To: Design
From: Engineering manager
Subject: Kick-off, wooden ladder truck

Toy shops and nurseries keep asking us for a fire engine that does something without batteries. We will make a push-along wooden ladder truck whose ladder lifts, swings round and runs out. It is for children of three and over. We plan 150 a year.

What it must do:
- Parked, it fits a shelf space of 330 x 110 x 135 mm.
- Run out, the ladder is at least 350 mm long, and at least 100 mm longer than when parked.
- A child runs it out and back from the side of the truck, without touching the ladder, whether it is parked or raised. This takes no more than 5 N at the fingers and 10 seconds. It stays where it is left.
- The ladder lifts by hand to at least 50 degrees and stays at any angle. The holding moment is at least 1.5 times the moment of the ladder's own weight, run out.
- Raised, it swings at least 90 degrees each way, and the truck stands without tipping. Parked, it stays over the cab.
- The truck clears a rug edge 6 mm high and weighs no more than 550 g.

What it must bear:
- The pull and twist of EN 71-1 on anything a child can grip: 90 N and 0.34 N m.
- A child leaning on the cab with 100 N.
- Years indoors, through heated winters and damp summers, without jamming or going slack.

It mates with no other product.

It will be made by a small woodworking shop, in batches. No special tooling pays at this number, and one person puts each truck together at a bench.

# The design

**Getting a long ladder onto a short truck**

1. **Two nested sections.** A one-piece 350 mm ladder is longer than the 330 mm shelf. I use outer rails of 230 mm and inner rails of 224 mm. Run out, 54 mm stay engaged, so the ladder is 230 + 224 - 54 = 400 mm long. A travel of 112 mm brings it back to 288 mm.

2. **The turret stands over the rear axle**, 6 mm ahead of it. Parked, the ladder lies forward over the cab, and the truck is 295 mm long. With the turret amidships, 75 mm further forward, the same ladder would make it 370 mm.

3. **The inner rails run in grooves.** An inner ladder lying on top of the outer one would need keepers to hold it down. A groove 3.5 mm deep in each 10 mm outer rail guides it on every side, with 0.5 mm of play. The last rung has 5.9 mm tenons that run in deeper, closed slots. The slot ends stop the travel both ways, and 4 mm of wood remains behind them.

**Running it out from the side**

4. **A cord winch that pulls both ways.** A single cord with the ladder's weight as its return fails when the ladder is parked level. A rack needs fine wooden teeth and a pinion that follows the lifting ladder. I knot the middle of one cord in a cross shaft and tie both ends to the last rung. One run winds on as the other pays out, so no loop hangs free.

5. **The shaft is plain 7.9 mm dowel.** With 0.8 mm cord it takes in π x 8.7 = 27.3 mm a turn, so the full travel needs 4.1 turns. A thicker drum would be quicker but would raise the finger force in proportion. The knob is 30 mm across.

6. **Both runs pass over the ladder's pivot.** Led straight forward under the rails, the cord would pull below the pivot and winch the raised ladder down.

7. **A light spring in the knob brakes the shaft.** It draws the end cap onto its cheek with 1.5 N. The cap and the washer under the spring together give an estimated 4 N mm. The raised inner ladder needs about 0.18 N x sin 60° x 4.35 mm = 0.7 N mm.

**Staying up at any angle**

8. **Friction, not a ratchet.** A ratchet or prop holds only at its steps. The ladder weighs an estimated 81 g, centred 99 mm ahead of the pivot: 0.79 N x 99 mm = 0.078 N m.

9. **A spring makes the friction.** A tight wooden joint would lose its squeeze in a dry winter. A coil in the right rail presses the ladder over with 33 N, and a cork washer in the left rail rubs on its cheek. With friction taken as 0.4 at the cork and 0.25 at the nylon washer, the brake gives 33 x (0.4 x 7.5 + 0.25 x 6.3) = 0.15 N m. The spring is compressed 5.8 mm, so 0.5 mm of wear or shrinkage costs 9%.

10. **The turret base is the upper stop.** At 60 degrees the tails dip into two slots and seat on ramps. The lower stop is the roof, where two pegs stand 1.5 mm clear of the ladder on each side and block any swing.

**Turning without pulling off**

11. **A steel turret peg.** A 90 N pull along the ladder acts 57 mm above the deck and tips the turret on its front edge. The peg's head must hold 90 x 57 / 26 = 197 N. A countersunk wooden head could split under its screw. The steel stem is 0.5 mm longer than the base is thick, so tightening the screw cannot clamp the turret.

12. **The base has closed slots.** An 18 mm tongue of wood lies between them under the peg's head. Slots open at the rear would leave it held at one end only.

**Rolling and carrying**

13. **Wheels of 38 mm on a 162 mm wheelbase.** They clear the deck by 2 mm and hold the chassis 8 mm off the floor. Each pair is glued to a dowel axle that turns with 0.6 mm clearance.

14. **A pine chassis.** It is the bulkiest piece, about 250 cm³. In acacia it would weigh nearly 40 g more, about two fifths of what the mass limit leaves. The cheeks and the ladder's rails are pine too. Deck, cab, wheels, knob and turret base are acacia; working dowels are beech, and the small pale fittings maple.

**Making 150 a year**

- Boards: routed from planed stock with standard cutters. Grooves and slots keep corner radii over 3 mm, for a 6 mm cutter. Edge holes are drilled in jigs.
- Chassis: routed lying on its side, so the cab scoop is part of one outline.
- Axles, rungs, pivot and shaft: sawn from stock dowel and tumbled.
- End cap, steering wheel, stop-rung tenons and steel peg: turned.
- Springs: coiled from wire with closed ends. Cork: cut from sheet.
- Finish: oil, with glue and friction faces left bare.
- Bought: six M8 nylon washers, ten 6 x 20 fluted dowels, one 4 x 35 wood screw, braided cord.

**Putting one together**

1. Glue the radiator cap, steering column and steering wheel into the chassis, then add cab sides, deck, roof and roof pegs.
2. Glue the cheeks to the turret base, with a dry dowel keeping their holes in line. Set the turret on the deck and screw its peg down by hand.
3. Glue the end cap on the shaft and let it set. Pass the shaft through the cheeks, add washer, spring and knob, then drill and pin the knob.
4. Glue up the inner ladder and close the outer rails round it. Add cork, spring and washer, and pin the ladder between the cheeks.
5. Knot, wind and tie the cord.
6. Fit axles, washers and wheels.

**Check against the brief**

The changes asked for below, to the ladder's tails with their stop, its low dowels and the roof's rear edge, are still missing from the model that follows. They hold up the release.

- Parked size: met, 295 x 96 x 120 mm over knob, end cap and raised tail.
- Ladder length and extension: met, 400 mm and 112 mm.
- Finger force and time: to be tested. I estimate up to 3.7 N, worst when parked, and 8 s each way at 2 s a turn. Out and back is 16 s, and a drum 1.6 times as thick would need 3.7 x 1.6 = 5.9 N: does the buyer mean the 10 s each way?
- Extension stays put: to be tested. By the sum in 7 the brake has nearly six times what it needs. A full lift unwraps the cord from the pivot by 4.35 mm x 1.08 rad = 4.7 mm, so the inner ladder can slip back that far. Does the buyer accept that?
- Lift angle: met. The stop is at 60 degrees; the turret's play lets the ladder rest at about 59.
- Holding moment: to be tested. By the sums in 8 and 9 it is 0.15 / 0.078 = 1.9 times the ladder's moment as built, 1.7 after 0.5 mm of wear, and an estimated 1.6 with pine a tenth heavier. That is barely enough and rests on guessed friction, so the holding moment must be measured. Acacia rails would leave an estimated 1.3 at worst. I do not stiffen the brake, because the truck itself would rear at an estimated 0.21 N m. Instead, the rails of both sections are pine, which takes about a fifth off the ladder's moment. Pine is weaker, so the pull test must cover the rails.
- Swing: met standing, all round once the ladder clears the pegs. Level and square to the side, the ladder tips with 0.79 N x 108 mm = 0.09 N m, and the truck resists with 4.5 N x 36.6 mm = 0.16 N m. Lowering it there uses nearly all of that, and lifting it can tip the truck unless a hand holds it.
- Parked ladder stays over the cab: met, by the roof pegs.
- Rug edge: met, 8 mm clear.
- Mass: estimated at 460 g, to be weighed.
- Leaning on the cab: met. With the load at a front corner of the roof, one front wheel takes up to 80 N, and its axle sees 80 N x 17.6 mm / 48 mm³ = 29 MPa, about a third of what beech bears.
- Pull and twist: to be tested. Glued dowel ends see about 0.6 MPa or less. The turret base is the weak spot: across the grain at a slot corner I estimate up to 5 MPa, close to what acacia bears. The first pieces get a pull test.
- Seasons: to be tested. The springs and running clearances allow for movement.
- Fingers: **missed**. The square tails close on the turret base and deck as the ladder rises, and the rails come within 1.5 mm of the winch shaft. As the inner ladder runs, its rungs pass the low cross dowels with 12 - 7.9 = 4.1 mm between them. As the turret swings, the knob passes the roof's rear edge at about 3 mm. This rules out younger children, and can hurt those of three and over too. The tails and their stop must be changed, the low dowels guarded or moved, and the roof cut back at the rear, so that no finger can be caught at any of these places. Cut to 15 mm behind the pivot, the tails would no longer reach the base. Still to be worked out is another upper stop, which no finger can reach and which bears a child's pull on the run-out ladder. The cut ends must also be rounded about the pivot, since square ones would still pass the shaft at 1.5 mm. The tails would lose about 12 g centred 34 mm behind the pivot: that adds 0.12 N x 34 mm = 0.004 N m, or 5%, to the ladder's moment. It leaves a holding moment of 1.6 / 1.05 = 1.5 times that at worst, to be measured again, and a ladder 362 mm long.

design.py (build123d, millimetres) builds the pieces and their assembly, and ends with product, the parts list, where each made piece names the folder of its shop programs.

FILE: design.py
"""Wooden ladder truck: a push-along toy for ages three and up, whose ladder lifts, swivels and is wound out and in."""

from math import atan, cos, degrees, pi, radians, sin, tan

from build123d import *

# x runs forward from the rear axle, z up from the floor. Boards are drawn flat, about their middle plane.

# Dowels and fits
HOLE = 8                                    # drill for a glued dowel
GLUE_GAP = 0.1
DOWEL = HOLE - GLUE_GAP                     # stock 5/16 inch dowel
RUNNING_HOLE = 8.5                          # for a dowel that turns
GLUE_ROOM = 0.5                             # under the end of a dowel
JOINT_D, JOINT_L = 6, 20                    # stock fluted dowel 6 x 20, drawn without its flutes
JOINT_HOLE = JOINT_D + GLUE_GAP
JOINT_SHORT = 6                             # its end in a thin board
JOINT_LONG = JOINT_L - JOINT_SHORT
SEAT = 11                                   # how deep pegs go into the chassis
CORNER_R = 3
POCKET_R = 3.5                              # inside corners, for a 6 mm cutter

# Wheels
WHEEL_D, WHEEL_T, WHEEL_R = 38, 17, 3
WHEEL_SEAT = 12
WHEELBASE = 162
AXLE_XS, AXLE_Z = (0, WHEELBASE), WHEEL_D / 2
NYLON_D, NYLON_BORE, NYLON_T = 16, 8.4, 1.6  # stock nylon washer M8
END_PLAY = 1                                # each side

# Chassis; heights from its underside
CHASSIS_REAR, CHASSIS_FRONT, CHASSIS_Z = -30, 178, 8
CHASSIS_W, CHASSIS_H, BONNET_H = 42, 32, 35
CHASSIS_EASE, CHASSIS_CORNER_R = 3, 4
SCOOP_X, SCOOP_R, SCOOP_FLOOR = 107, 37, 17
CAP_X, CAP_H = 162, 9                       # radiator cap
PEG_R = 1.5
COLUMN_ANGLE, COLUMN_FREE = 40, 8           # its lean from upright and its bare length
COLUMN_AT = 48                              # degrees up the scoop
STEERING_D, STEERING_T, STEERING_R = 20, 11, 1.5
STEERING_SEAT = 7
WHEEL_Y = CHASSIS_W / 2 + NYLON_T + END_PLAY

# Deck
DECK_REAR, DECK_L, DECK_W, DECK_T = -45, 119, 70, 9
DECK_CORNER_R, DECK_EASE = 6, 2
DECK_JOINT_XS = (-17, 58)
DECK_Z = CHASSIS_Z + CHASSIS_H

# Cab; the side's sizes from its lower rear corner
CAB_X, CAB_Z = 75, 14
CAB_L, CAB_H, CAB_T, CAB_EASE = 60.5, 60, 9, 1
SCREEN_H, SCREEN_ANGLE = 21, 42             # the sloped front, from upright
WINDOW_D, WINDOW_AT = 32, (29, 28)
CAB_JOINTS = [(9, 7), (51, 7)]
CAB_Y = (CHASSIS_W + CAB_T) / 2
ROOF_X, ROOF_L, ROOF_W, ROOF_T = 65, 71, 70, 10
ROOF_BOW, ROOF_EASE = 7, 2
ROOF_Z = CAB_Z + CAB_H
PEG_X, PEG_H = 99, 15
TENON_HOLE, TENON_L = 5, 10                 # the peg dowels the roof to the cab side

# Outer ladder; x from the pivot, y from the rail's centre line
RAIL_L, RAIL_H, RAIL_T, RAIL_EASE = 230, 30, 10, 1.5
TAIL, LADDER_W, RAIL_CORNER_R = 53, 40, 4
LOW = -9
CROSS_DOWELS = [(-43, 0), (42, LOW), (108, LOW), (165, LOW)]
RAIL_Y = (LADDER_W - RAIL_T) / 2
LIFT = 60                                   # above level

# Inner ladder, run out
REACH = 400
INNER_L, STROKE = 224, 112
INNER_H, INNER_T, INNER_EASE = 12, 6, 1
INNER_RISE = 3                              # above the outer rail's centre line
RUNG_END, RUNG_PITCH, RUNGS = 12, 64, 3
RUNG_XS = [-RUNG_END - i * RUNG_PITCH for i in range(RUNGS)]
TIP = REACH - TAIL
SLIDE_PLAY = 0.5                            # each side
GROOVE_START, GROOVE_DEPTH = 9, 3.5
STOP_AT, STOP_HOLE = 8 - INNER_L, 6         # the last rung has shoulders and a tenon through each rail
STOP_DEPTH, STOP_SLOT_W = 2.5, 6.5          # the tenons stand out, and run in a stopped slot
STOP_X, STOP_D = TIP + STOP_AT, STOP_HOLE - GLUE_GAP
INNER_W = LADDER_W - 2 * (RAIL_T - GROOVE_DEPTH + SLIDE_PLAY)

# Turret; x from its upright axis, the cheek's heights from its foot
TURRET_X = 6
BASE_REAR, BASE_L, BASE_T, BASE_EASE = -27, 45, 9, 1
BASE_Z = DECK_Z + DECK_T
BAY_REAR, BAY_FRONT = -23, -2.5             # a slot for each rail's tail; the wood between is held at both ends
RAMP_H, RAMP_W, RAMP_R = 6, 8, 4            # there the rails' tails seat on ramps at full lift
CHEEK_REAR, CHEEK_L, CHEEK_H, CHEEK_T = -30, 54, 56, 12
CHEEK_R, CHEEK_HOLLOW, CHEEK_CORNER_R, CHEEK_EASE = 45, 5, 2, 1.5
CHEEK_JOINT_XS = (-17, 1)
CHEEK_Z = BASE_Z + BASE_T
PIVOT_AT, WINCH_AT = (9, 45), (10, 20)
RAMP_TOP = PIVOT_AT[0] + RAIL_H / 2 / sin(radians(LIFT)) - PIVOT_AT[1] / tan(radians(LIFT))

# The steel turret peg is screwed down on the deck; its length leaves the base free under its head
SWIVEL_HOLE, STEM_D, SWIVEL_PLAY = 8.5, 8, 0.5
HEAD_D, HEAD_T, HEAD_R = 18, 4, 2
SCREW_D, SCREW_L, SCREW_HEAD_D = 4, 35, 8   # countersunk wood screw 4 x 35
SCREW_HOLE, PILOT_HOLE, PILOT_DEPTH = 4.5, 2.8, 14
STEM_L = BASE_T + SWIVEL_PLAY

# Lift brake: a spring in the right rail presses the ladder over, and the left rail's cork on its cheek.
# Its 33 N give 0.15 N m: the run-out ladder needs 0.08, and the truck would rear at 0.21.
# The cord lies over the pivot, so its pull only takes weight off the brake
RAIL_GAP = 1                                # to each cheek
CORK_D, CORK_BORE, CORK_T = 17.8, 12, 3     # drawn at its free thickness, 0.2 into the cheek
CORK_RECESS_D, CORK_SEAT = 18, 1.8
WASHER_RECESS_D, WASHER_SEAT = 16.5, 2      # for the nylon washer between spring and cheek
SPRING_POCKET_D, SPRING_SEAT = 12.5, 7
LIFT_SPRING = {"wire": 1.1, "outer": 12, "active_coils": 2, "free_length": 12.2,
               "fitted_length": SPRING_SEAT + RAIL_GAP - NYLON_T}

# Places on the turret
CHEEK_SPAN = LADDER_W + 2 * RAIL_GAP
TURRET_W = CHEEK_SPAN + 2 * CHEEK_T
CHEEK_Y = (TURRET_W - CHEEK_T) / 2
BASE_JOINTS = [(x, y) for y in (-CHEEK_Y, CHEEK_Y) for x in CHEEK_JOINT_XS]
PIVOT_X, PIVOT_Z = TURRET_X + PIVOT_AT[0], CHEEK_Z + PIVOT_AT[1]
WINCH_X, WINCH_Z = TURRET_X + WINCH_AT[0], CHEEK_Z + WINCH_AT[1]

# Winch; the shaft bottoms in the knob and in the end cap
KNOB_D, KNOB_T, KNOB_R = 30, 17, 2
KNOB_SEAT, KNOB_GAP = 14, 1
END_CAP_D, END_CAP_T, END_CAP_R, END_CAP_SEAT = 16, 12, 1.5, 9
PIN_D, PIN_L, PIN_AT = 3, 24, 9.5           # cross pin of stock dowel, from the knob's inner face
PIN_HOLE = PIN_D + GLUE_GAP
CORD_D = 0.8                                # braided nylon line
WRAPS_OUT, WRAPS_IN = 6, 2                  # turns on the shaft, run out, of the runs that pull out and in
CORD_HOLE = 2                               # the cord's middle is knotted in it
NOTCH_R, NOTCH_GAP = 8, 1.5                 # the rails clear the winch shaft at full lift
KNOB_Y = TURRET_W / 2 + KNOB_GAP
DRUM_R = (DOWEL + CORD_D) / 2

# Winch brake: a spring in the knob draws the end cap onto its cheek.
# Its 1.5 N give 4 N mm: the raised inner ladder needs 0.7
KNOB_RECESS = 5                             # takes spring and washer, and keeps glue from the bearing
WINCH_SPRING = {"wire": 0.6, "outer": 10.2, "active_coils": 3, "free_length": 7.5,
                "fitted_length": KNOB_RECESS + KNOB_GAP - NYLON_T}

# Lengths of the dowels
AXLE_L = 2 * (WHEEL_Y + WHEEL_SEAT)
COLUMN_L = SEAT + COLUMN_FREE + STEERING_SEAT
STOP_RUNG_L, SHOULDERS_L = INNER_W + 2 * STOP_DEPTH, INNER_W - 2 * INNER_T
SHAFT_L = END_CAP_SEAT + TURRET_W + KNOB_GAP + KNOB_SEAT
SHAFT_HOLES = [(END_CAP_SEAT + TURRET_W / 2, CORD_HOLE), (SHAFT_L - KNOB_SEAT + PIN_AT, PIN_HOLE)]

# Stowed, the ladder dips onto the front of the roof
DIP = degrees(atan((PIVOT_Z - RAIL_H / 2 - ROOF_Z - ROOF_T) / (ROOF_X + ROOF_L - ROOF_EASE - PIVOT_X)))

# Holes in the chassis
AXLE_HOLES = [(x, AXLE_Z - CHASSIS_Z) for x in AXLE_XS]
FLANK_JOINTS = [(CAB_X + x, CAB_Z - CHASSIS_Z + y) for x, y in CAB_JOINTS]
COLUMN_WAY = Vector(0, 1).rotate(Axis.Z, COLUMN_ANGLE)
COLUMN_FOOT = Vector(SCOOP_X, SCOOP_FLOOR + SCOOP_R) + Vector(0, -SCOOP_R).rotate(Axis.Z, COLUMN_AT)
TOP_HOLES = [                               # mouth, outward direction, diameter, depth
    (Vector(CAP_X, BONNET_H), Vector(0, 1), HOLE, SEAT + GLUE_ROOM),
    (COLUMN_FOOT, COLUMN_WAY, HOLE, SEAT + GLUE_ROOM),
    (Vector(TURRET_X, CHASSIS_H), Vector(0, 1), PILOT_HOLE, PILOT_DEPTH),
    *[(Vector(x, CHASSIS_H), Vector(0, 1), JOINT_HOLE, JOINT_LONG + GLUE_ROOM) for x in DECK_JOINT_XS],
]

FROM_END, FROM_CORNER = (Align.MIN, Align.CENTER), (Align.MIN, Align.MIN)
STANDING = (Align.CENTER, Align.CENTER, Align.MIN)


def rims(board):
    """The edges round both faces of a board."""
    levels = board.edges().group_by(Axis.Z)
    return levels[0] + levels[-1]


def chassis_outline():
    with BuildSketch() as outline:
        with Locations((CHASSIS_REAR, 0)):
            Rectangle(CHASSIS_FRONT - CHASSIS_REAR, CHASSIS_H, align=FROM_CORNER)
        with Locations((SCOOP_X, 0)):
            Rectangle(CHASSIS_FRONT - SCOOP_X, BONNET_H, align=FROM_CORNER)
        with Locations((SCOOP_X, SCOOP_FLOOR + SCOOP_R)):
            Circle(SCOOP_R, mode=Mode.SUBTRACT)
        fillet(outline.vertices(), CHASSIS_CORNER_R)
    return outline.face()


def make_chassis():
    with BuildPart() as chassis:
        extrude(chassis_outline(), CHASSIS_W / 2, both=True)
        fillet(rims(chassis), CHASSIS_EASE)
        with Locations(*AXLE_HOLES):
            Hole(RUNNING_HOLE / 2)
        with Locations(Pos(Z=CHASSIS_W / 2), Pos(Z=-CHASSIS_W / 2)), Locations(*FLANK_JOINTS):
            Hole(JOINT_HOLE / 2, JOINT_LONG + GLUE_ROOM)
        for mouth, way, d, depth in TOP_HOLES:
            with Locations(Plane(mouth, z_dir=way)):
                Hole(d / 2, depth)
    return chassis.part


def deck_outline():
    with BuildSketch() as outline, Locations((DECK_REAR, 0)):
        RectangleRounded(DECK_L, DECK_W, DECK_CORNER_R, align=FROM_END)
    return outline.face()


def make_deck():
    with BuildPart() as deck:
        extrude(deck_outline(), DECK_T / 2, both=True)
        fillet(rims(deck), DECK_EASE)
        with Locations((TURRET_X, 0)):
            Hole(PILOT_HOLE / 2)
        with Locations(*[(x, 0, -DECK_T / 2) for x in DECK_JOINT_XS]):
            Hole(JOINT_HOLE / 2, JOINT_SHORT + GLUE_ROOM)
    return deck.part


def cab_side_outline():
    with BuildSketch() as outline:
        Rectangle(CAB_L, CAB_H, align=FROM_CORNER)
        corner = outline.vertices().sort_by(Axis((0, 0, 0), (1, 1, 0)))[-1]
        chamfer(corner, SCREEN_H, angle=SCREEN_ANGLE, reference=outline.edges().sort_by(Axis.X)[-1])
        fillet(outline.vertices().filter_by_position(Axis.Y, 0, CAB_H - SCREEN_H), CORNER_R)
    return outline.face()


def make_cab_side_right():
    with BuildPart() as side:
        extrude(cab_side_outline(), CAB_T / 2, both=True)
        with Locations(WINDOW_AT):
            Hole(WINDOW_D / 2)
        fillet(rims(side), CAB_EASE)
        with Locations(*[(x, y, -CAB_T / 2) for x, y in CAB_JOINTS]):
            Hole(JOINT_HOLE / 2, JOINT_SHORT + GLUE_ROOM)
        with Locations(Plane((PEG_X - CAB_X, CAB_H), z_dir=(0, 1, 0))):
            Hole(TENON_HOLE / 2, TENON_L + GLUE_ROOM)
    return side.part


def make_cab_side_left():
    return mirror(make_cab_side_right(), Plane.XY)


def roof_outline():
    x, y = ROOF_L - ROOF_BOW, ROOF_W / 2
    with BuildSketch() as outline:
        with BuildLine():
            Polyline((x, y), (0, y), (0, -y), (x, -y))
            ThreePointArc((x, -y), (ROOF_L, 0), (x, y))
        make_face()
        fillet(outline.vertices(), CORNER_R)
    return outline.face()


def make_roof():
    with BuildPart() as roof:
        extrude(roof_outline(), ROOF_T / 2, both=True)
        fillet(rims(roof), ROOF_EASE)
        with Locations((PEG_X - ROOF_X, CAB_Y), (PEG_X - ROOF_X, -CAB_Y)):
            Hole(HOLE / 2)
    return roof.part


def turret_base_outline():
    with BuildSketch() as outline, Locations((BASE_REAR, 0)):
        RectangleRounded(BASE_L, TURRET_W, POCKET_R, align=FROM_END)
    return outline.face()


def bay_outlines():
    with BuildSketch() as bays, Locations((BAY_REAR, -RAIL_Y), (BAY_REAR, RAIL_Y)):
        RectangleRounded(BAY_FRONT - BAY_REAR, RAIL_T + 2 * RAIL_GAP, POCKET_R, align=FROM_END)
    return bays.faces()


def make_turret_base():
    with BuildPart() as base:
        extrude(turret_base_outline(), BASE_T / 2, both=True)
        extrude(bay_outlines(), BASE_T / 2, both=True, mode=Mode.SUBTRACT)
        fillet(rims(base), BASE_EASE)
        with BuildSketch(Plane.XY.offset(BASE_T / 2)), Locations(*[(RAMP_TOP - RAMP_R, y) for y in (-RAIL_Y, RAIL_Y)]):
            SlotCenterToCenter(RAMP_W, 2 * RAMP_R, rotation=90)
        extrude(amount=-RAMP_H, taper=90 - LIFT, mode=Mode.SUBTRACT)
        Hole(SWIVEL_HOLE / 2)
        with Locations(*[(x, y, BASE_T / 2) for x, y in BASE_JOINTS]):
            Hole(JOINT_HOLE / 2, JOINT_SHORT + GLUE_ROOM)
    return base.part


def cheek_outline():
    front, shoulder = CHEEK_REAR + CHEEK_L, (CHEEK_REAR, CHEEK_H)
    with BuildSketch() as outline:
        with BuildLine():
            Polyline((front, CHEEK_H), shoulder, (CHEEK_REAR, 0), (front, 0))
            ThreePointArc((front, 0), (front - CHEEK_HOLLOW, CHEEK_H / 2), (front, CHEEK_H))
        make_face()
        fillet(outline.vertices().sort_by_distance(shoulder)[1:], CHEEK_CORNER_R)
        fillet(outline.vertices().sort_by_distance(shoulder)[0], CHEEK_R)
    return outline.face()


def make_cheek():
    with BuildPart() as cheek:
        extrude(cheek_outline(), CHEEK_T / 2, both=True)
        fillet(rims(cheek), CHEEK_EASE)
        with Locations(PIVOT_AT):
            Hole(HOLE / 2)
        with Locations(WINCH_AT):
            Hole(RUNNING_HOLE / 2)
        with Locations(*[Plane((x, 0), z_dir=(0, -1, 0)) for x in CHEEK_JOINT_XS]):
            Hole(JOINT_HOLE / 2, JOINT_LONG + GLUE_ROOM)
    return cheek.part


def outer_rail_outline():
    shaft = (Vector(WINCH_AT) - Vector(PIVOT_AT)).rotate(Axis.Z, -LIFT)
    away = shaft.normalized().rotate(Axis.Z, 90)
    with BuildSketch() as outline:
        with Locations((-TAIL, 0)):
            Rectangle(RAIL_L, RAIL_H, align=FROM_END)
        with Locations(shaft + away * (NOTCH_R - DOWEL / 2 - NOTCH_GAP)):
            Circle(NOTCH_R, mode=Mode.SUBTRACT)
        ends = outline.vertices().group_by(Axis.X)
        fillet(ends[0] + ends[-1], RAIL_CORNER_R)
    return outline.face()


def groove_outline():
    with BuildSketch() as groove, Locations((GROOVE_START, INNER_RISE)):
        RectangleRounded(RAIL_L - TAIL - GROOVE_START + POCKET_R, INNER_H + 2 * SLIDE_PLAY, POCKET_R, align=FROM_END)
    return groove.face()


def stop_slot_outline():
    with BuildSketch() as slot, Locations((STOP_X - STROKE / 2, INNER_RISE)):
        SlotOverall(STROKE + STOP_D, STOP_SLOT_W)
    return slot.face()


def outer_rail(*recesses):
    """Grooved in its lower face, with recesses (diameter, depth) round the pivot in its upper."""
    with BuildPart() as rail:
        extrude(outer_rail_outline(), RAIL_T / 2, both=True)
        fillet(rims(rail), RAIL_EASE)
        extrude(Pos(Z=-RAIL_T / 2) * groove_outline(), GROOVE_DEPTH, mode=Mode.SUBTRACT)
        extrude(Pos(Z=-RAIL_T / 2) * stop_slot_outline(), GROOVE_DEPTH + STOP_DEPTH, mode=Mode.SUBTRACT)
        with Locations(Pos(Z=RAIL_T / 2)):
            for d, depth in recesses:
                CounterBoreHole(RUNNING_HOLE / 2, d / 2, depth)
        with Locations(*CROSS_DOWELS):
            Hole(HOLE / 2)
    return rail.part


def make_outer_rail_right():
    return outer_rail((WASHER_RECESS_D, WASHER_SEAT), (SPRING_POCKET_D, SPRING_SEAT))


def make_outer_rail_left():
    return mirror(outer_rail((CORK_RECESS_D, CORK_SEAT)), Plane.XY)


def inner_rail_outline():
    with BuildSketch() as outline:
        RectangleRounded(INNER_L, INNER_H, CORNER_R, align=(Align.MAX, Align.CENTER))
    return outline.face()


def make_inner_rail():
    with BuildPart() as rail:
        extrude(inner_rail_outline(), INNER_T / 2, both=True)
        fillet(rims(rail), INNER_EASE)
        with Locations(*[(x, 0) for x in RUNG_XS]):
            Hole(HOLE / 2)
        with Locations((STOP_AT, 0)):
            Hole(STOP_HOLE / 2)
    return rail.part


def disc(d, thickness, r, depth):
    """A disc with round rims and a blind hole for a dowel in its face at z = 0."""
    with BuildPart() as blank:
        Cylinder(d / 2, thickness, align=STANDING)
        fillet(rims(blank), r)
        Hole(HOLE / 2, depth)
    return blank.part


def make_wheel():
    return disc(WHEEL_D, WHEEL_T, WHEEL_R, WHEEL_SEAT + GLUE_ROOM)


def make_steering_wheel():
    return disc(STEERING_D, STEERING_T, STEERING_R, STEERING_SEAT + GLUE_ROOM)


def make_end_cap():
    return disc(END_CAP_D, END_CAP_T, END_CAP_R, END_CAP_SEAT)


def make_knob():
    with BuildPart() as knob:
        add(disc(KNOB_D, KNOB_T, KNOB_R, KNOB_SEAT))
        Hole(WASHER_RECESS_D / 2, KNOB_RECESS)
        with Locations(Plane((0, -KNOB_D / 2, PIN_AT), z_dir=(0, -1, 0))):
            Hole(PIN_HOLE / 2, PIN_L + GLUE_ROOM)
    return knob.part


def make_radiator_cap():
    with BuildPart() as cap:
        Cylinder(DOWEL / 2, SEAT + CAP_H, align=STANDING)
        fillet(cap.edges().sort_by(Axis.Z)[-1], PEG_R)
    return cap.part


def make_roof_peg():
    with BuildPart() as peg:
        Cylinder(DOWEL / 2, ROOF_T + PEG_H, align=STANDING)
        fillet(peg.edges().sort_by(Axis.Z)[-1], PEG_R)
        with BuildSketch():
            Circle((TENON_HOLE - GLUE_GAP) / 2)
        extrude(amount=-TENON_L)
    return peg.part


def make_turret_peg():
    with BuildPart() as peg:
        Cylinder(HEAD_D / 2, HEAD_T, align=STANDING)
        fillet(peg.edges().sort_by(Axis.Z)[-1], HEAD_R)
        with BuildSketch():
            Circle(STEM_D / 2)
        extrude(amount=-STEM_L)
        with Locations(Pos(Z=HEAD_T)):
            CounterSinkHole(SCREW_HOLE / 2, SCREW_HEAD_D / 2, counter_sink_angle=90)
    return peg.part


def make_turret_screw():
    head_r, r = SCREW_HEAD_D / 2, SCREW_D / 2
    with BuildPart() as screw:
        with BuildSketch(Plane.XZ):
            Polygon((0, 0), (0, -SCREW_L), (r, 1.2 * SCREW_D - SCREW_L), (r, r - head_r), (head_r, 0), align=None)
        revolve(axis=Axis.Z)
    return screw.part


def dowel(length, d=DOWEL):
    with BuildPart() as rod:
        Cylinder(d / 2, length)
    return rod.part


def make_axle():
    return dowel(AXLE_L)


def make_steering_column():
    return dowel(COLUMN_L)


def make_ladder_pivot():
    return dowel(TURRET_W)


def make_cross_dowel():
    return dowel(LADDER_W)


def make_rung():
    return dowel(INNER_W)


def make_stop_rung():
    with BuildPart() as rung:
        Cylinder(DOWEL / 2, SHOULDERS_L)
        Cylinder(STOP_D / 2, STOP_RUNG_L)
    return rung.part


def make_knob_pin():
    return dowel(PIN_L, PIN_D)


def make_joint_dowel():
    return dowel(JOINT_L, JOINT_D)


def make_winch_shaft():
    with BuildPart() as shaft:
        Cylinder(DOWEL / 2, SHAFT_L, align=STANDING)
        for z, d in SHAFT_HOLES:
            with Locations(Plane((0, 0, z), z_dir=(0, 1, 0))):
                Hole(d / 2)
    return shaft.part

def ring(d, bore, thickness):
    with BuildPart() as tube:
        Cylinder(d / 2, thickness, align=STANDING)
        Hole(bore / 2)
    return tube.part


def make_cork_washer():
    return ring(CORK_D, CORK_BORE, CORK_T)


def make_wheel_washer():
    return ring(NYLON_D, NYLON_BORE, NYLON_T)


def make_thrust_washer():
    return make_wheel_washer()


def spring(sizes):
    return ring(sizes["outer"], sizes["outer"] - 2 * sizes["wire"], sizes["fitted_length"])


def make_lift_spring():
    return spring(LIFT_SPRING)


def make_winch_spring():
    return spring(WINCH_SPRING)


if __name__ == "__main__":
    RIGHT_OUT, LEFT_OUT = Rot(X=90), Rot(X=-90)     # a piece's z points out of the truck's right or left side
    SIDES = (-1, 1)
    CHASSIS = Pos(Z=CHASSIS_Z) * RIGHT_OUT
    COLUMN = CHASSIS * Plane(COLUMN_FOOT, z_dir=COLUMN_WAY).location
    LADDER = Pos(PIVOT_X, 0, PIVOT_Z) * Rot(Y=DIP)
    INNER = LADDER * Pos(TIP, 0, INNER_RISE)

    WINCH = Pos(WINCH_X, 0, WINCH_Z)
    LIFT_WASHER = LADDER * RIGHT_OUT * Pos(Z=CHEEK_SPAN / 2 - NYLON_T)
    LIFT_COIL = LADDER * RIGHT_OUT * Pos(Z=LADDER_W / 2 - SPRING_SEAT)
    WINCH_WASHER = WINCH * RIGHT_OUT * Pos(Z=TURRET_W / 2)
    WINCH_COIL = WINCH_WASHER * Pos(Z=NYLON_T)
    HUBS = [Pos(x, 0, AXLE_Z) * out for x in AXLE_XS for out in (RIGHT_OUT, LEFT_OUT)]
    SUNK = JOINT_L / 2 - JOINT_SHORT                # a joint dowel's middle, from the joint
    JOINTS = [
        *[Pos(CAB_X + x, s * (CHASSIS_W / 2 - SUNK), CAB_Z + z) * RIGHT_OUT for s in SIDES for x, z in CAB_JOINTS],
        *[Pos(x, 0, DECK_Z - SUNK) for x in DECK_JOINT_XS],
        *[Pos(TURRET_X + x, y, CHEEK_Z + SUNK) for x, y in BASE_JOINTS],
    ]

    assembly = Compound(children=[
        CHASSIS * make_chassis(),  # Chassis-1
        Pos(CAP_X, 0, CHASSIS_Z + BONNET_H - SEAT) * make_radiator_cap(),  # Radiator cap-1
        COLUMN * Pos(Z=COLUMN_L / 2 - SEAT) * make_steering_column(),  # Steering column-1
        COLUMN * Pos(Z=COLUMN_FREE) * make_steering_wheel(),  # Steering wheel-1
        Pos(Z=DECK_Z + DECK_T / 2) * make_deck(),  # Deck-1
        Pos(CAB_X, -CAB_Y, CAB_Z) * RIGHT_OUT * make_cab_side_right(),  # Cab side right-1
        Pos(CAB_X, CAB_Y, CAB_Z) * RIGHT_OUT * make_cab_side_left(),  # Cab side left-1
        Pos(ROOF_X, 0, ROOF_Z + ROOF_T / 2) * make_roof(),  # Roof-1
        *[Pos(PEG_X, s * CAB_Y, ROOF_Z) * make_roof_peg() for s in SIDES],  # Roof peg
        *[place * make_joint_dowel() for place in JOINTS],  # Joint dowel
        *[Pos(x, 0, AXLE_Z) * RIGHT_OUT * make_axle() for x in AXLE_XS],  # Axle
        *[hub * Pos(Z=WHEEL_Y) * make_wheel() for hub in HUBS],  # Wheel
        *[hub * Pos(Z=(CHASSIS_W + END_PLAY) / 2) * make_wheel_washer() for hub in HUBS],  # Wheel washer
        Pos(TURRET_X, 0, BASE_Z + BASE_T / 2) * make_turret_base(),  # Turret base-1
        Pos(TURRET_X, 0, BASE_Z + STEM_L) * make_turret_peg(),  # Turret peg-1
        Pos(TURRET_X, 0, BASE_Z + STEM_L + HEAD_T) * make_turret_screw(),  # Turret screw-1
        *[Pos(TURRET_X, s * CHEEK_Y, CHEEK_Z) * RIGHT_OUT * make_cheek() for s in SIDES],  # Cheek
        LADDER * LEFT_OUT * Pos(Z=LADDER_W / 2 - CORK_SEAT) * make_cork_washer(),  # Cork washer-1
        *[place * make_thrust_washer() for place in (LIFT_WASHER, WINCH_WASHER)],  # Thrust washer
        LIFT_COIL * make_lift_spring(),  # Lift spring-1
        LADDER * RIGHT_OUT * make_ladder_pivot(),  # Ladder pivot-1
        WINCH * RIGHT_OUT * Pos(Z=-TURRET_W / 2 - END_CAP_SEAT) * make_winch_shaft(),  # Winch shaft-1
        WINCH * LEFT_OUT * Pos(Z=TURRET_W / 2) * make_end_cap(),  # End cap-1
        WINCH_COIL * make_winch_spring(),  # Winch spring-1
        WINCH * RIGHT_OUT * Pos(Z=KNOB_Y) * make_knob(),  # Knob-1
        WINCH * Pos(0, -KNOB_Y - PIN_AT, (PIN_L - KNOB_D) / 2) * make_knob_pin(),  # Knob pin-1
        LADDER * Pos(Y=-RAIL_Y) * RIGHT_OUT * make_outer_rail_right(),  # Outer rail right-1
        LADDER * Pos(Y=RAIL_Y) * RIGHT_OUT * make_outer_rail_left(),  # Outer rail left-1
        *[LADDER * Pos(x, 0, z) * RIGHT_OUT * make_cross_dowel() for x, z in CROSS_DOWELS],  # Cross dowel
        *[INNER * Pos(Y=s * (INNER_W - INNER_T) / 2) * RIGHT_OUT * make_inner_rail() for s in SIDES],  # Inner rail
        *[INNER * Pos(X=x) * RIGHT_OUT * make_rung() for x in RUNG_XS],  # Rung
        INNER * Pos(X=STOP_AT) * RIGHT_OUT * make_stop_rung(),  # Stop rung-1
    ])

    def copies(name, *numbers):
        return [f"{name}-{n}" for n in numbers]

    def glued(these, those):
        return [[a, b, "glue"] for a in these for b in those]

    def put(names, way, travel):
        return {"put": names, "from": way, "travel": travel}

    def on_ladder(x, z):
        return (LADDER * Pos(x, 0, z)).position

    def round_dowel(body, centre, headings, sense=1, y=0):
        """The cord on a dowel of the ladder, at each heading in degrees: it turns upward, or downward if sense is -1."""
        ways = [ALONG.rotate(Axis.Y, -heading) for heading in headings]
        return [[body, on_ladder(*centre) + (0, y, 0) + way.rotate(Axis.Y, 90 * sense) * DRUM_R, way] for way in ways]

    def on_drum(turns):
        """The cord where it lies on the shaft, so many turns from its hole."""
        c, s = cos(2 * pi * turns), sin(2 * pi * turns)
        return ["turret", WINCH.position + (DRUM_R * s, -CORD_D * turns, -DRUM_R * c), (c, 0, s)]

    UP, DOWN, NEAR, FAR = (0, 0, 1), (0, 0, -1), (0, -1, 0), (0, 1, 0)
    ALONG, ACROSS = Vector(1, 0, 0).rotate(Axis.Y, DIP), Vector(UP).rotate(Axis.Y, DIP)
    STEERING_WAY = (COLUMN_WAY.X, 0, COLUMN_WAY.Y)
    CAB_SIDES, CHEEKS = ["Cab side right-1", "Cab side left-1"], copies("Cheek", 1, 2)
    OUTER_RAILS, INNER_RAILS = ["Outer rail right-1", "Outer rail left-1"], copies("Inner rail", 1, 2)
    CROSS, ALL_RUNGS = copies("Cross dowel", 1, 2, 3, 4), copies("Rung", 1, 2, 3) + ["Stop rung-1"]
    CORD_FALL, CORD_RISE, CORD_DROP = 88, 113, 24   # the cord's slope to the shaft, back to the pivot and on to the second dowel
    IN_Y, OUT_Y = CORD_D * WRAPS_IN, -CORD_D * WRAPS_OUT    # the two runs lie side by side on the pivot
    CORD_PER_DEGREE = DRUM_R * pi / 180
    WINDING = STROKE / CORD_PER_DEGREE
    MATERIALS = {
        "pine": ["Chassis", "Cheek", "Outer rail right", "Outer rail left", "Inner rail"],
        "acacia": ["Deck", "Cab side right", "Cab side left", "Roof", "Wheel", "Turret base", "Knob"],
        "beech": ["Axle", "Ladder pivot", "Winch shaft", "Knob pin", "Cross dowel", "Rung", "Stop rung"],
        "maple": ["Radiator cap", "Steering column", "Steering wheel", "Roof peg", "End cap"],
        "cork": ["Cork washer"],
        "spring steel": ["Lift spring", "Winch spring"],
        "stainless steel 303": ["Turret peg"],
    }

    TONES = {
        "Roof": "oak",
        **dict.fromkeys(["Cab side right", "Cab side left"], "teak"),
        **dict.fromkeys(["Deck", "Turret base", "Wheel", "Knob"], "walnut"),
    }

    product = {
        "name": "Wooden toy ladder truck",
        "yearly": 150,
        "pieces": {
            **{name: {"folder": name.lower().replace(" ", "_"), "material": material, "finish": TONES.get(name, material)}
               for material, names in MATERIALS.items() for name in names},
            "Joint dowel": {"bought": "fluted beech dowel 6 x 20", "material": "beech", "finish": "beech"},
            "Wheel washer": {"bought": "NYLON M8"},
            "Thrust washer": {"bought": "NYLON M8"},
            "Turret screw": {"bought": f"WOOD {SCREW_D}x{SCREW_L}"},
        },
        "bodies": {
            "truck": ["Chassis-1"],
            "rear wheels": ["Axle-1", *copies("Wheel", 1, 2)],
            "front wheels": ["Axle-2", *copies("Wheel", 3, 4)],
            "turret": ["Turret base-1", *CHEEKS, *copies("Joint dowel", 7, 8, 9, 10), "Ladder pivot-1",
                       *copies("Thrust washer", 1, 2)],
            "winch": ["Winch shaft-1", "End cap-1", "Knob-1", "Knob pin-1", "Winch spring-1"],
            "outer ladder": [*OUTER_RAILS, *CROSS, "Cork washer-1", "Lift spring-1"],
            "inner ladder": INNER_RAILS + ALL_RUNGS,
        },
        "joins": [
            *glued(["Chassis-1"], ["Radiator cap-1", "Steering column-1", "Deck-1", *CAB_SIDES]),
            *glued(["Chassis-1"], copies("Joint dowel", 1, 2, 3, 4, 5, 6)),
            *glued(["Steering wheel-1"], ["Steering column-1"]),
            *glued(["Cab side right-1"], [*copies("Joint dowel", 1, 2), "Roof peg-1"]),
            *glued(["Cab side left-1"], [*copies("Joint dowel", 3, 4), "Roof peg-2"]),
            *glued(["Deck-1"], copies("Joint dowel", 5, 6)),
            *glued(["Roof-1"], CAB_SIDES + copies("Roof peg", 1, 2)),
            *glued(["Axle-1"], copies("Wheel", 1, 2)),
            *glued(["Axle-2"], copies("Wheel", 3, 4)),
            *glued(["Turret base-1"], CHEEKS + copies("Joint dowel", 7, 8, 9, 10)),
            *glued(["Cheek-1"], [*copies("Joint dowel", 7, 8), "Ladder pivot-1"]),
            *glued(["Cheek-2"], [*copies("Joint dowel", 9, 10), "Ladder pivot-1"]),
            *glued(["Winch shaft-1"], ["End cap-1", "Knob-1"]),
            *glued(["Knob pin-1"], ["Knob-1", "Winch shaft-1"]),
            *glued(OUTER_RAILS, CROSS),
            *glued(["Outer rail left-1"], ["Cork washer-1"]),
            *glued(INNER_RAILS, ALL_RUNGS),
        ],
        "joints": [
            *[{"name": name, "type": "hinge", "on": "truck", "moves": name, "at": (x, 0, AXLE_Z), "axis": FAR}
              for name, x in zip(("rear wheels", "front wheels"), AXLE_XS)],
            # The turret turns all round once the ladder is above the roof pegs; its weight on the deck keeps its heading
            {"name": "swivel", "type": "hinge", "on": "truck", "moves": "turret", "at": (TURRET_X, 0, BASE_Z), "axis": UP,
             "after": {"lift": 15}},
            # Swung clear of the roof, the ladder also goes below level, until it meets the floor or the deck
            {"name": "lift", "type": "hinge", "on": "turret", "moves": "outer ladder", "at": LADDER.position, "axis": NEAR,
             "range": [0, DIP + LIFT], "holds_by": ["Cork washer-1", "Cheek-2"]},
            # The cord stops the knob both ways, when the inner ladder meets its stops
            {"name": "winch", "type": "hinge", "on": "turret", "moves": "winch", "at": WINCH.position, "axis": FAR,
             "range": [-WINDING, 0], "holds_by": ["End cap-1", "Cheek-2"]},
            {"name": "extend", "type": "slide", "on": "outer ladder", "moves": "inner ladder",
             "at": on_ladder(STOP_X, INNER_RISE), "axis": ALONG, "range": [-STROKE, 0]},
        ],
        "stops": [
            {"joint": "lift", "at": 0, "between": ["Outer rail right-1", "Roof-1"]},
            {"joint": "lift", "at": DIP + LIFT, "between": ["Outer rail right-1", "Turret base-1"]},
            *[{"joint": "extend", "at": end, "between": ["Stop rung-1", "Outer rail right-1"]} for end in (-STROKE, 0)],
        ],
        # A full lift slackens each run of the cord by under 5; lowering undoes it
        "couples": [{"follows": "extend", "drive": "winch", "ratio": CORD_PER_DEGREE, "cable": True, "drum": "Winch shaft-1"}],
        "rolls": {"along": (1, 0, 0), "wheels": [["rear wheels", "Wheel-1"], ["front wheels", "Wheel-3"]]},
        "springs": [
            {"copy": "Lift spring-1", "from": ["outer ladder", LIFT_COIL.position], "to": ["turret", LIFT_WASHER.position]},
            {"copy": "Winch spring-1", "from": ["turret", WINCH_COIL.position],
             "to": ["winch", WINCH.position - (0, KNOB_Y + KNOB_RECESS, 0)]},
        ],
        # Both ends of the cord are tied to the stop rung: one run winds on as the other pays out, so none hangs loose.
        # The run that pulls in goes straight to the rung; the other goes under the low dowels and round the front one.
        # Both rise from the shaft over the pivot: led forward under the rails, the cord would winch the ladder down
        "cables": [{"d": CORD_D, "finish": "black plastic", "through": [
            *round_dowel("inner ladder", (STOP_X, INNER_RISE), (270, 0, 90, 180)),
            *round_dowel("outer ladder", (0, 0), (180, 205), y=IN_Y),
            *round_dowel("turret", (0, 0), [DIP - CORD_FALL], y=IN_Y),
            *[on_drum(quarter / 4 - CORD_FALL / 360) for quarter in range(-4 * WRAPS_IN, 0)],
            ["winch", WINCH.position, NEAR],
            *[on_drum(quarter / 4 + CORD_RISE / 360) for quarter in range(1, 4 * WRAPS_OUT + 1)],
            *round_dowel("turret", (0, 0), [DIP + CORD_RISE], -1, OUT_Y),
            *round_dowel("outer ladder", (0, 0), (45, -CORD_DROP), -1, OUT_Y),
            *round_dowel("outer ladder", CROSS_DOWELS[1], (-CORD_DROP, 0)),
            *round_dowel("outer ladder", CROSS_DOWELS[3], (0, 90, 175)),
            *round_dowel("inner ladder", (STOP_X, INNER_RISE), (175, 90, 0, 270), -1),
        ]}],
        "order": [
            {"put": ["Chassis-1"]},
            put(["Radiator cap-1", *copies("Joint dowel", 5, 6)], UP, 20),
            put(["Steering column-1"], STEERING_WAY, 20),
            put(["Steering wheel-1"], STEERING_WAY, 15),
            put(copies("Joint dowel", 1, 2), NEAR, 20),
            put(copies("Joint dowel", 3, 4), FAR, 20),
            put(["Cab side right-1"], NEAR, 15),
            put(["Cab side left-1"], FAR, 15),
            put(["Deck-1"], UP, 40),
            put(["Roof-1"], UP, 15),
            put(copies("Roof peg", 1, 2), UP, 25),
            {"group": "turret", "steps": [
                {"put": ["Turret base-1"]},
                put(copies("Joint dowel", 7, 8, 9, 10), UP, 15),
                put(CHEEKS, UP, 20),                # a dry dowel keeps their holes in line until the glue has set
            ]},
            put(["@turret"], UP, 60),
            put(["Turret peg-1"], UP, 70),
            put(["Turret screw-1"], UP, 90),
            {"group": "winch", "steps": [           # glued, wiped and set before it goes near the bearings
                {"put": ["End cap-1"]},
                put(["Winch shaft-1"], NEAR, 15),
            ]},
            put(["@winch"], FAR, 90),
            put(["Thrust washer-2"], NEAR, 20),
            put(["Winch spring-1"], NEAR, 20),
            put(["Knob-1"], NEAR, 20),              # pushed home, with its pin hole in line with the cord's hole
            put(["Knob pin-1"], DOWN, 25),          # the drill is first run through knob and shaft together
            {"group": "inner ladder", "steps": [    # closed on the stop rung's shoulders, and on a spacer at the tip
                {"put": ["Inner rail-2"]},
                put(ALL_RUNGS, NEAR, 15),
                put(["Inner rail-1"], NEAR, 15),
            ]},
            {"group": "ladder", "steps": [          # closed on two spacers; glue goes in the holes, and is pushed outward
                {"put": ["Outer rail left-1"]},
                put(CROSS, NEAR, 15),
                put(["@inner ladder"], NEAR, 45),
                put(["Outer rail right-1"], NEAR, 15),
                put(["Cork washer-1"], FAR, 10),
                put(["Lift spring-1"], NEAR, 15),
                put(["Thrust washer-1"], NEAR, 10),
            ]},
            put(["@ladder"], UP, 45),               # a thumb holds the washer down until the cheek covers it
            put(["Ladder pivot-1"], NEAR, 70),      # glue in the far cheek's hole, and on the dowel's last 10
            # Here the cord is knotted in the shaft, wound on, led over the pivot and tied just taut to the stop rung
            put(copies("Axle", 1, 2), NEAR, 65),
            put(copies("Wheel washer", 1, 3), NEAR, 20),
            put(copies("Wheel washer", 2, 4), FAR, 20),
            put(copies("Wheel", 1, 3), NEAR, 20),
            put(copies("Wheel", 2, 4), FAR, 20),
        ],
        "show": [
            {"move": {"roll": 120}, "seconds": 1},
            {"move": {"lift": LIFT}, "seconds": 1},
            {"move": {"winch": -WINDING}, "seconds": 1.5, "steady": True},
            {"move": {"swivel": -40}, "seconds": 1},
            {"move": {"winch": 0}, "seconds": 2, "steady": True},
        ],
        "carries": [{"on": ["Roof-1"], "newtons": 100}],
        "spec": {
            "use": "toy", "size": [None, 100, 120],
            "work": [{"drive": "winch", "by": "finger", "out": "extend", "travel": STROKE}],
            "loads": [                              # the pull and twist that a toy must bear
                *[{"on": name, "newtons": 90, "way": way} for name, way in (
                    ("Wheel-1", NEAR), ("Knob-1", NEAR), ("End cap-1", FAR), ("Roof peg-1", UP), ("Radiator cap-1", UP))],
                {"on": "Rung-1", "newtons": 90, "way": ALONG},
                {"joint": "winch", "newton_metres": 0.34},
            ],
        },
    }
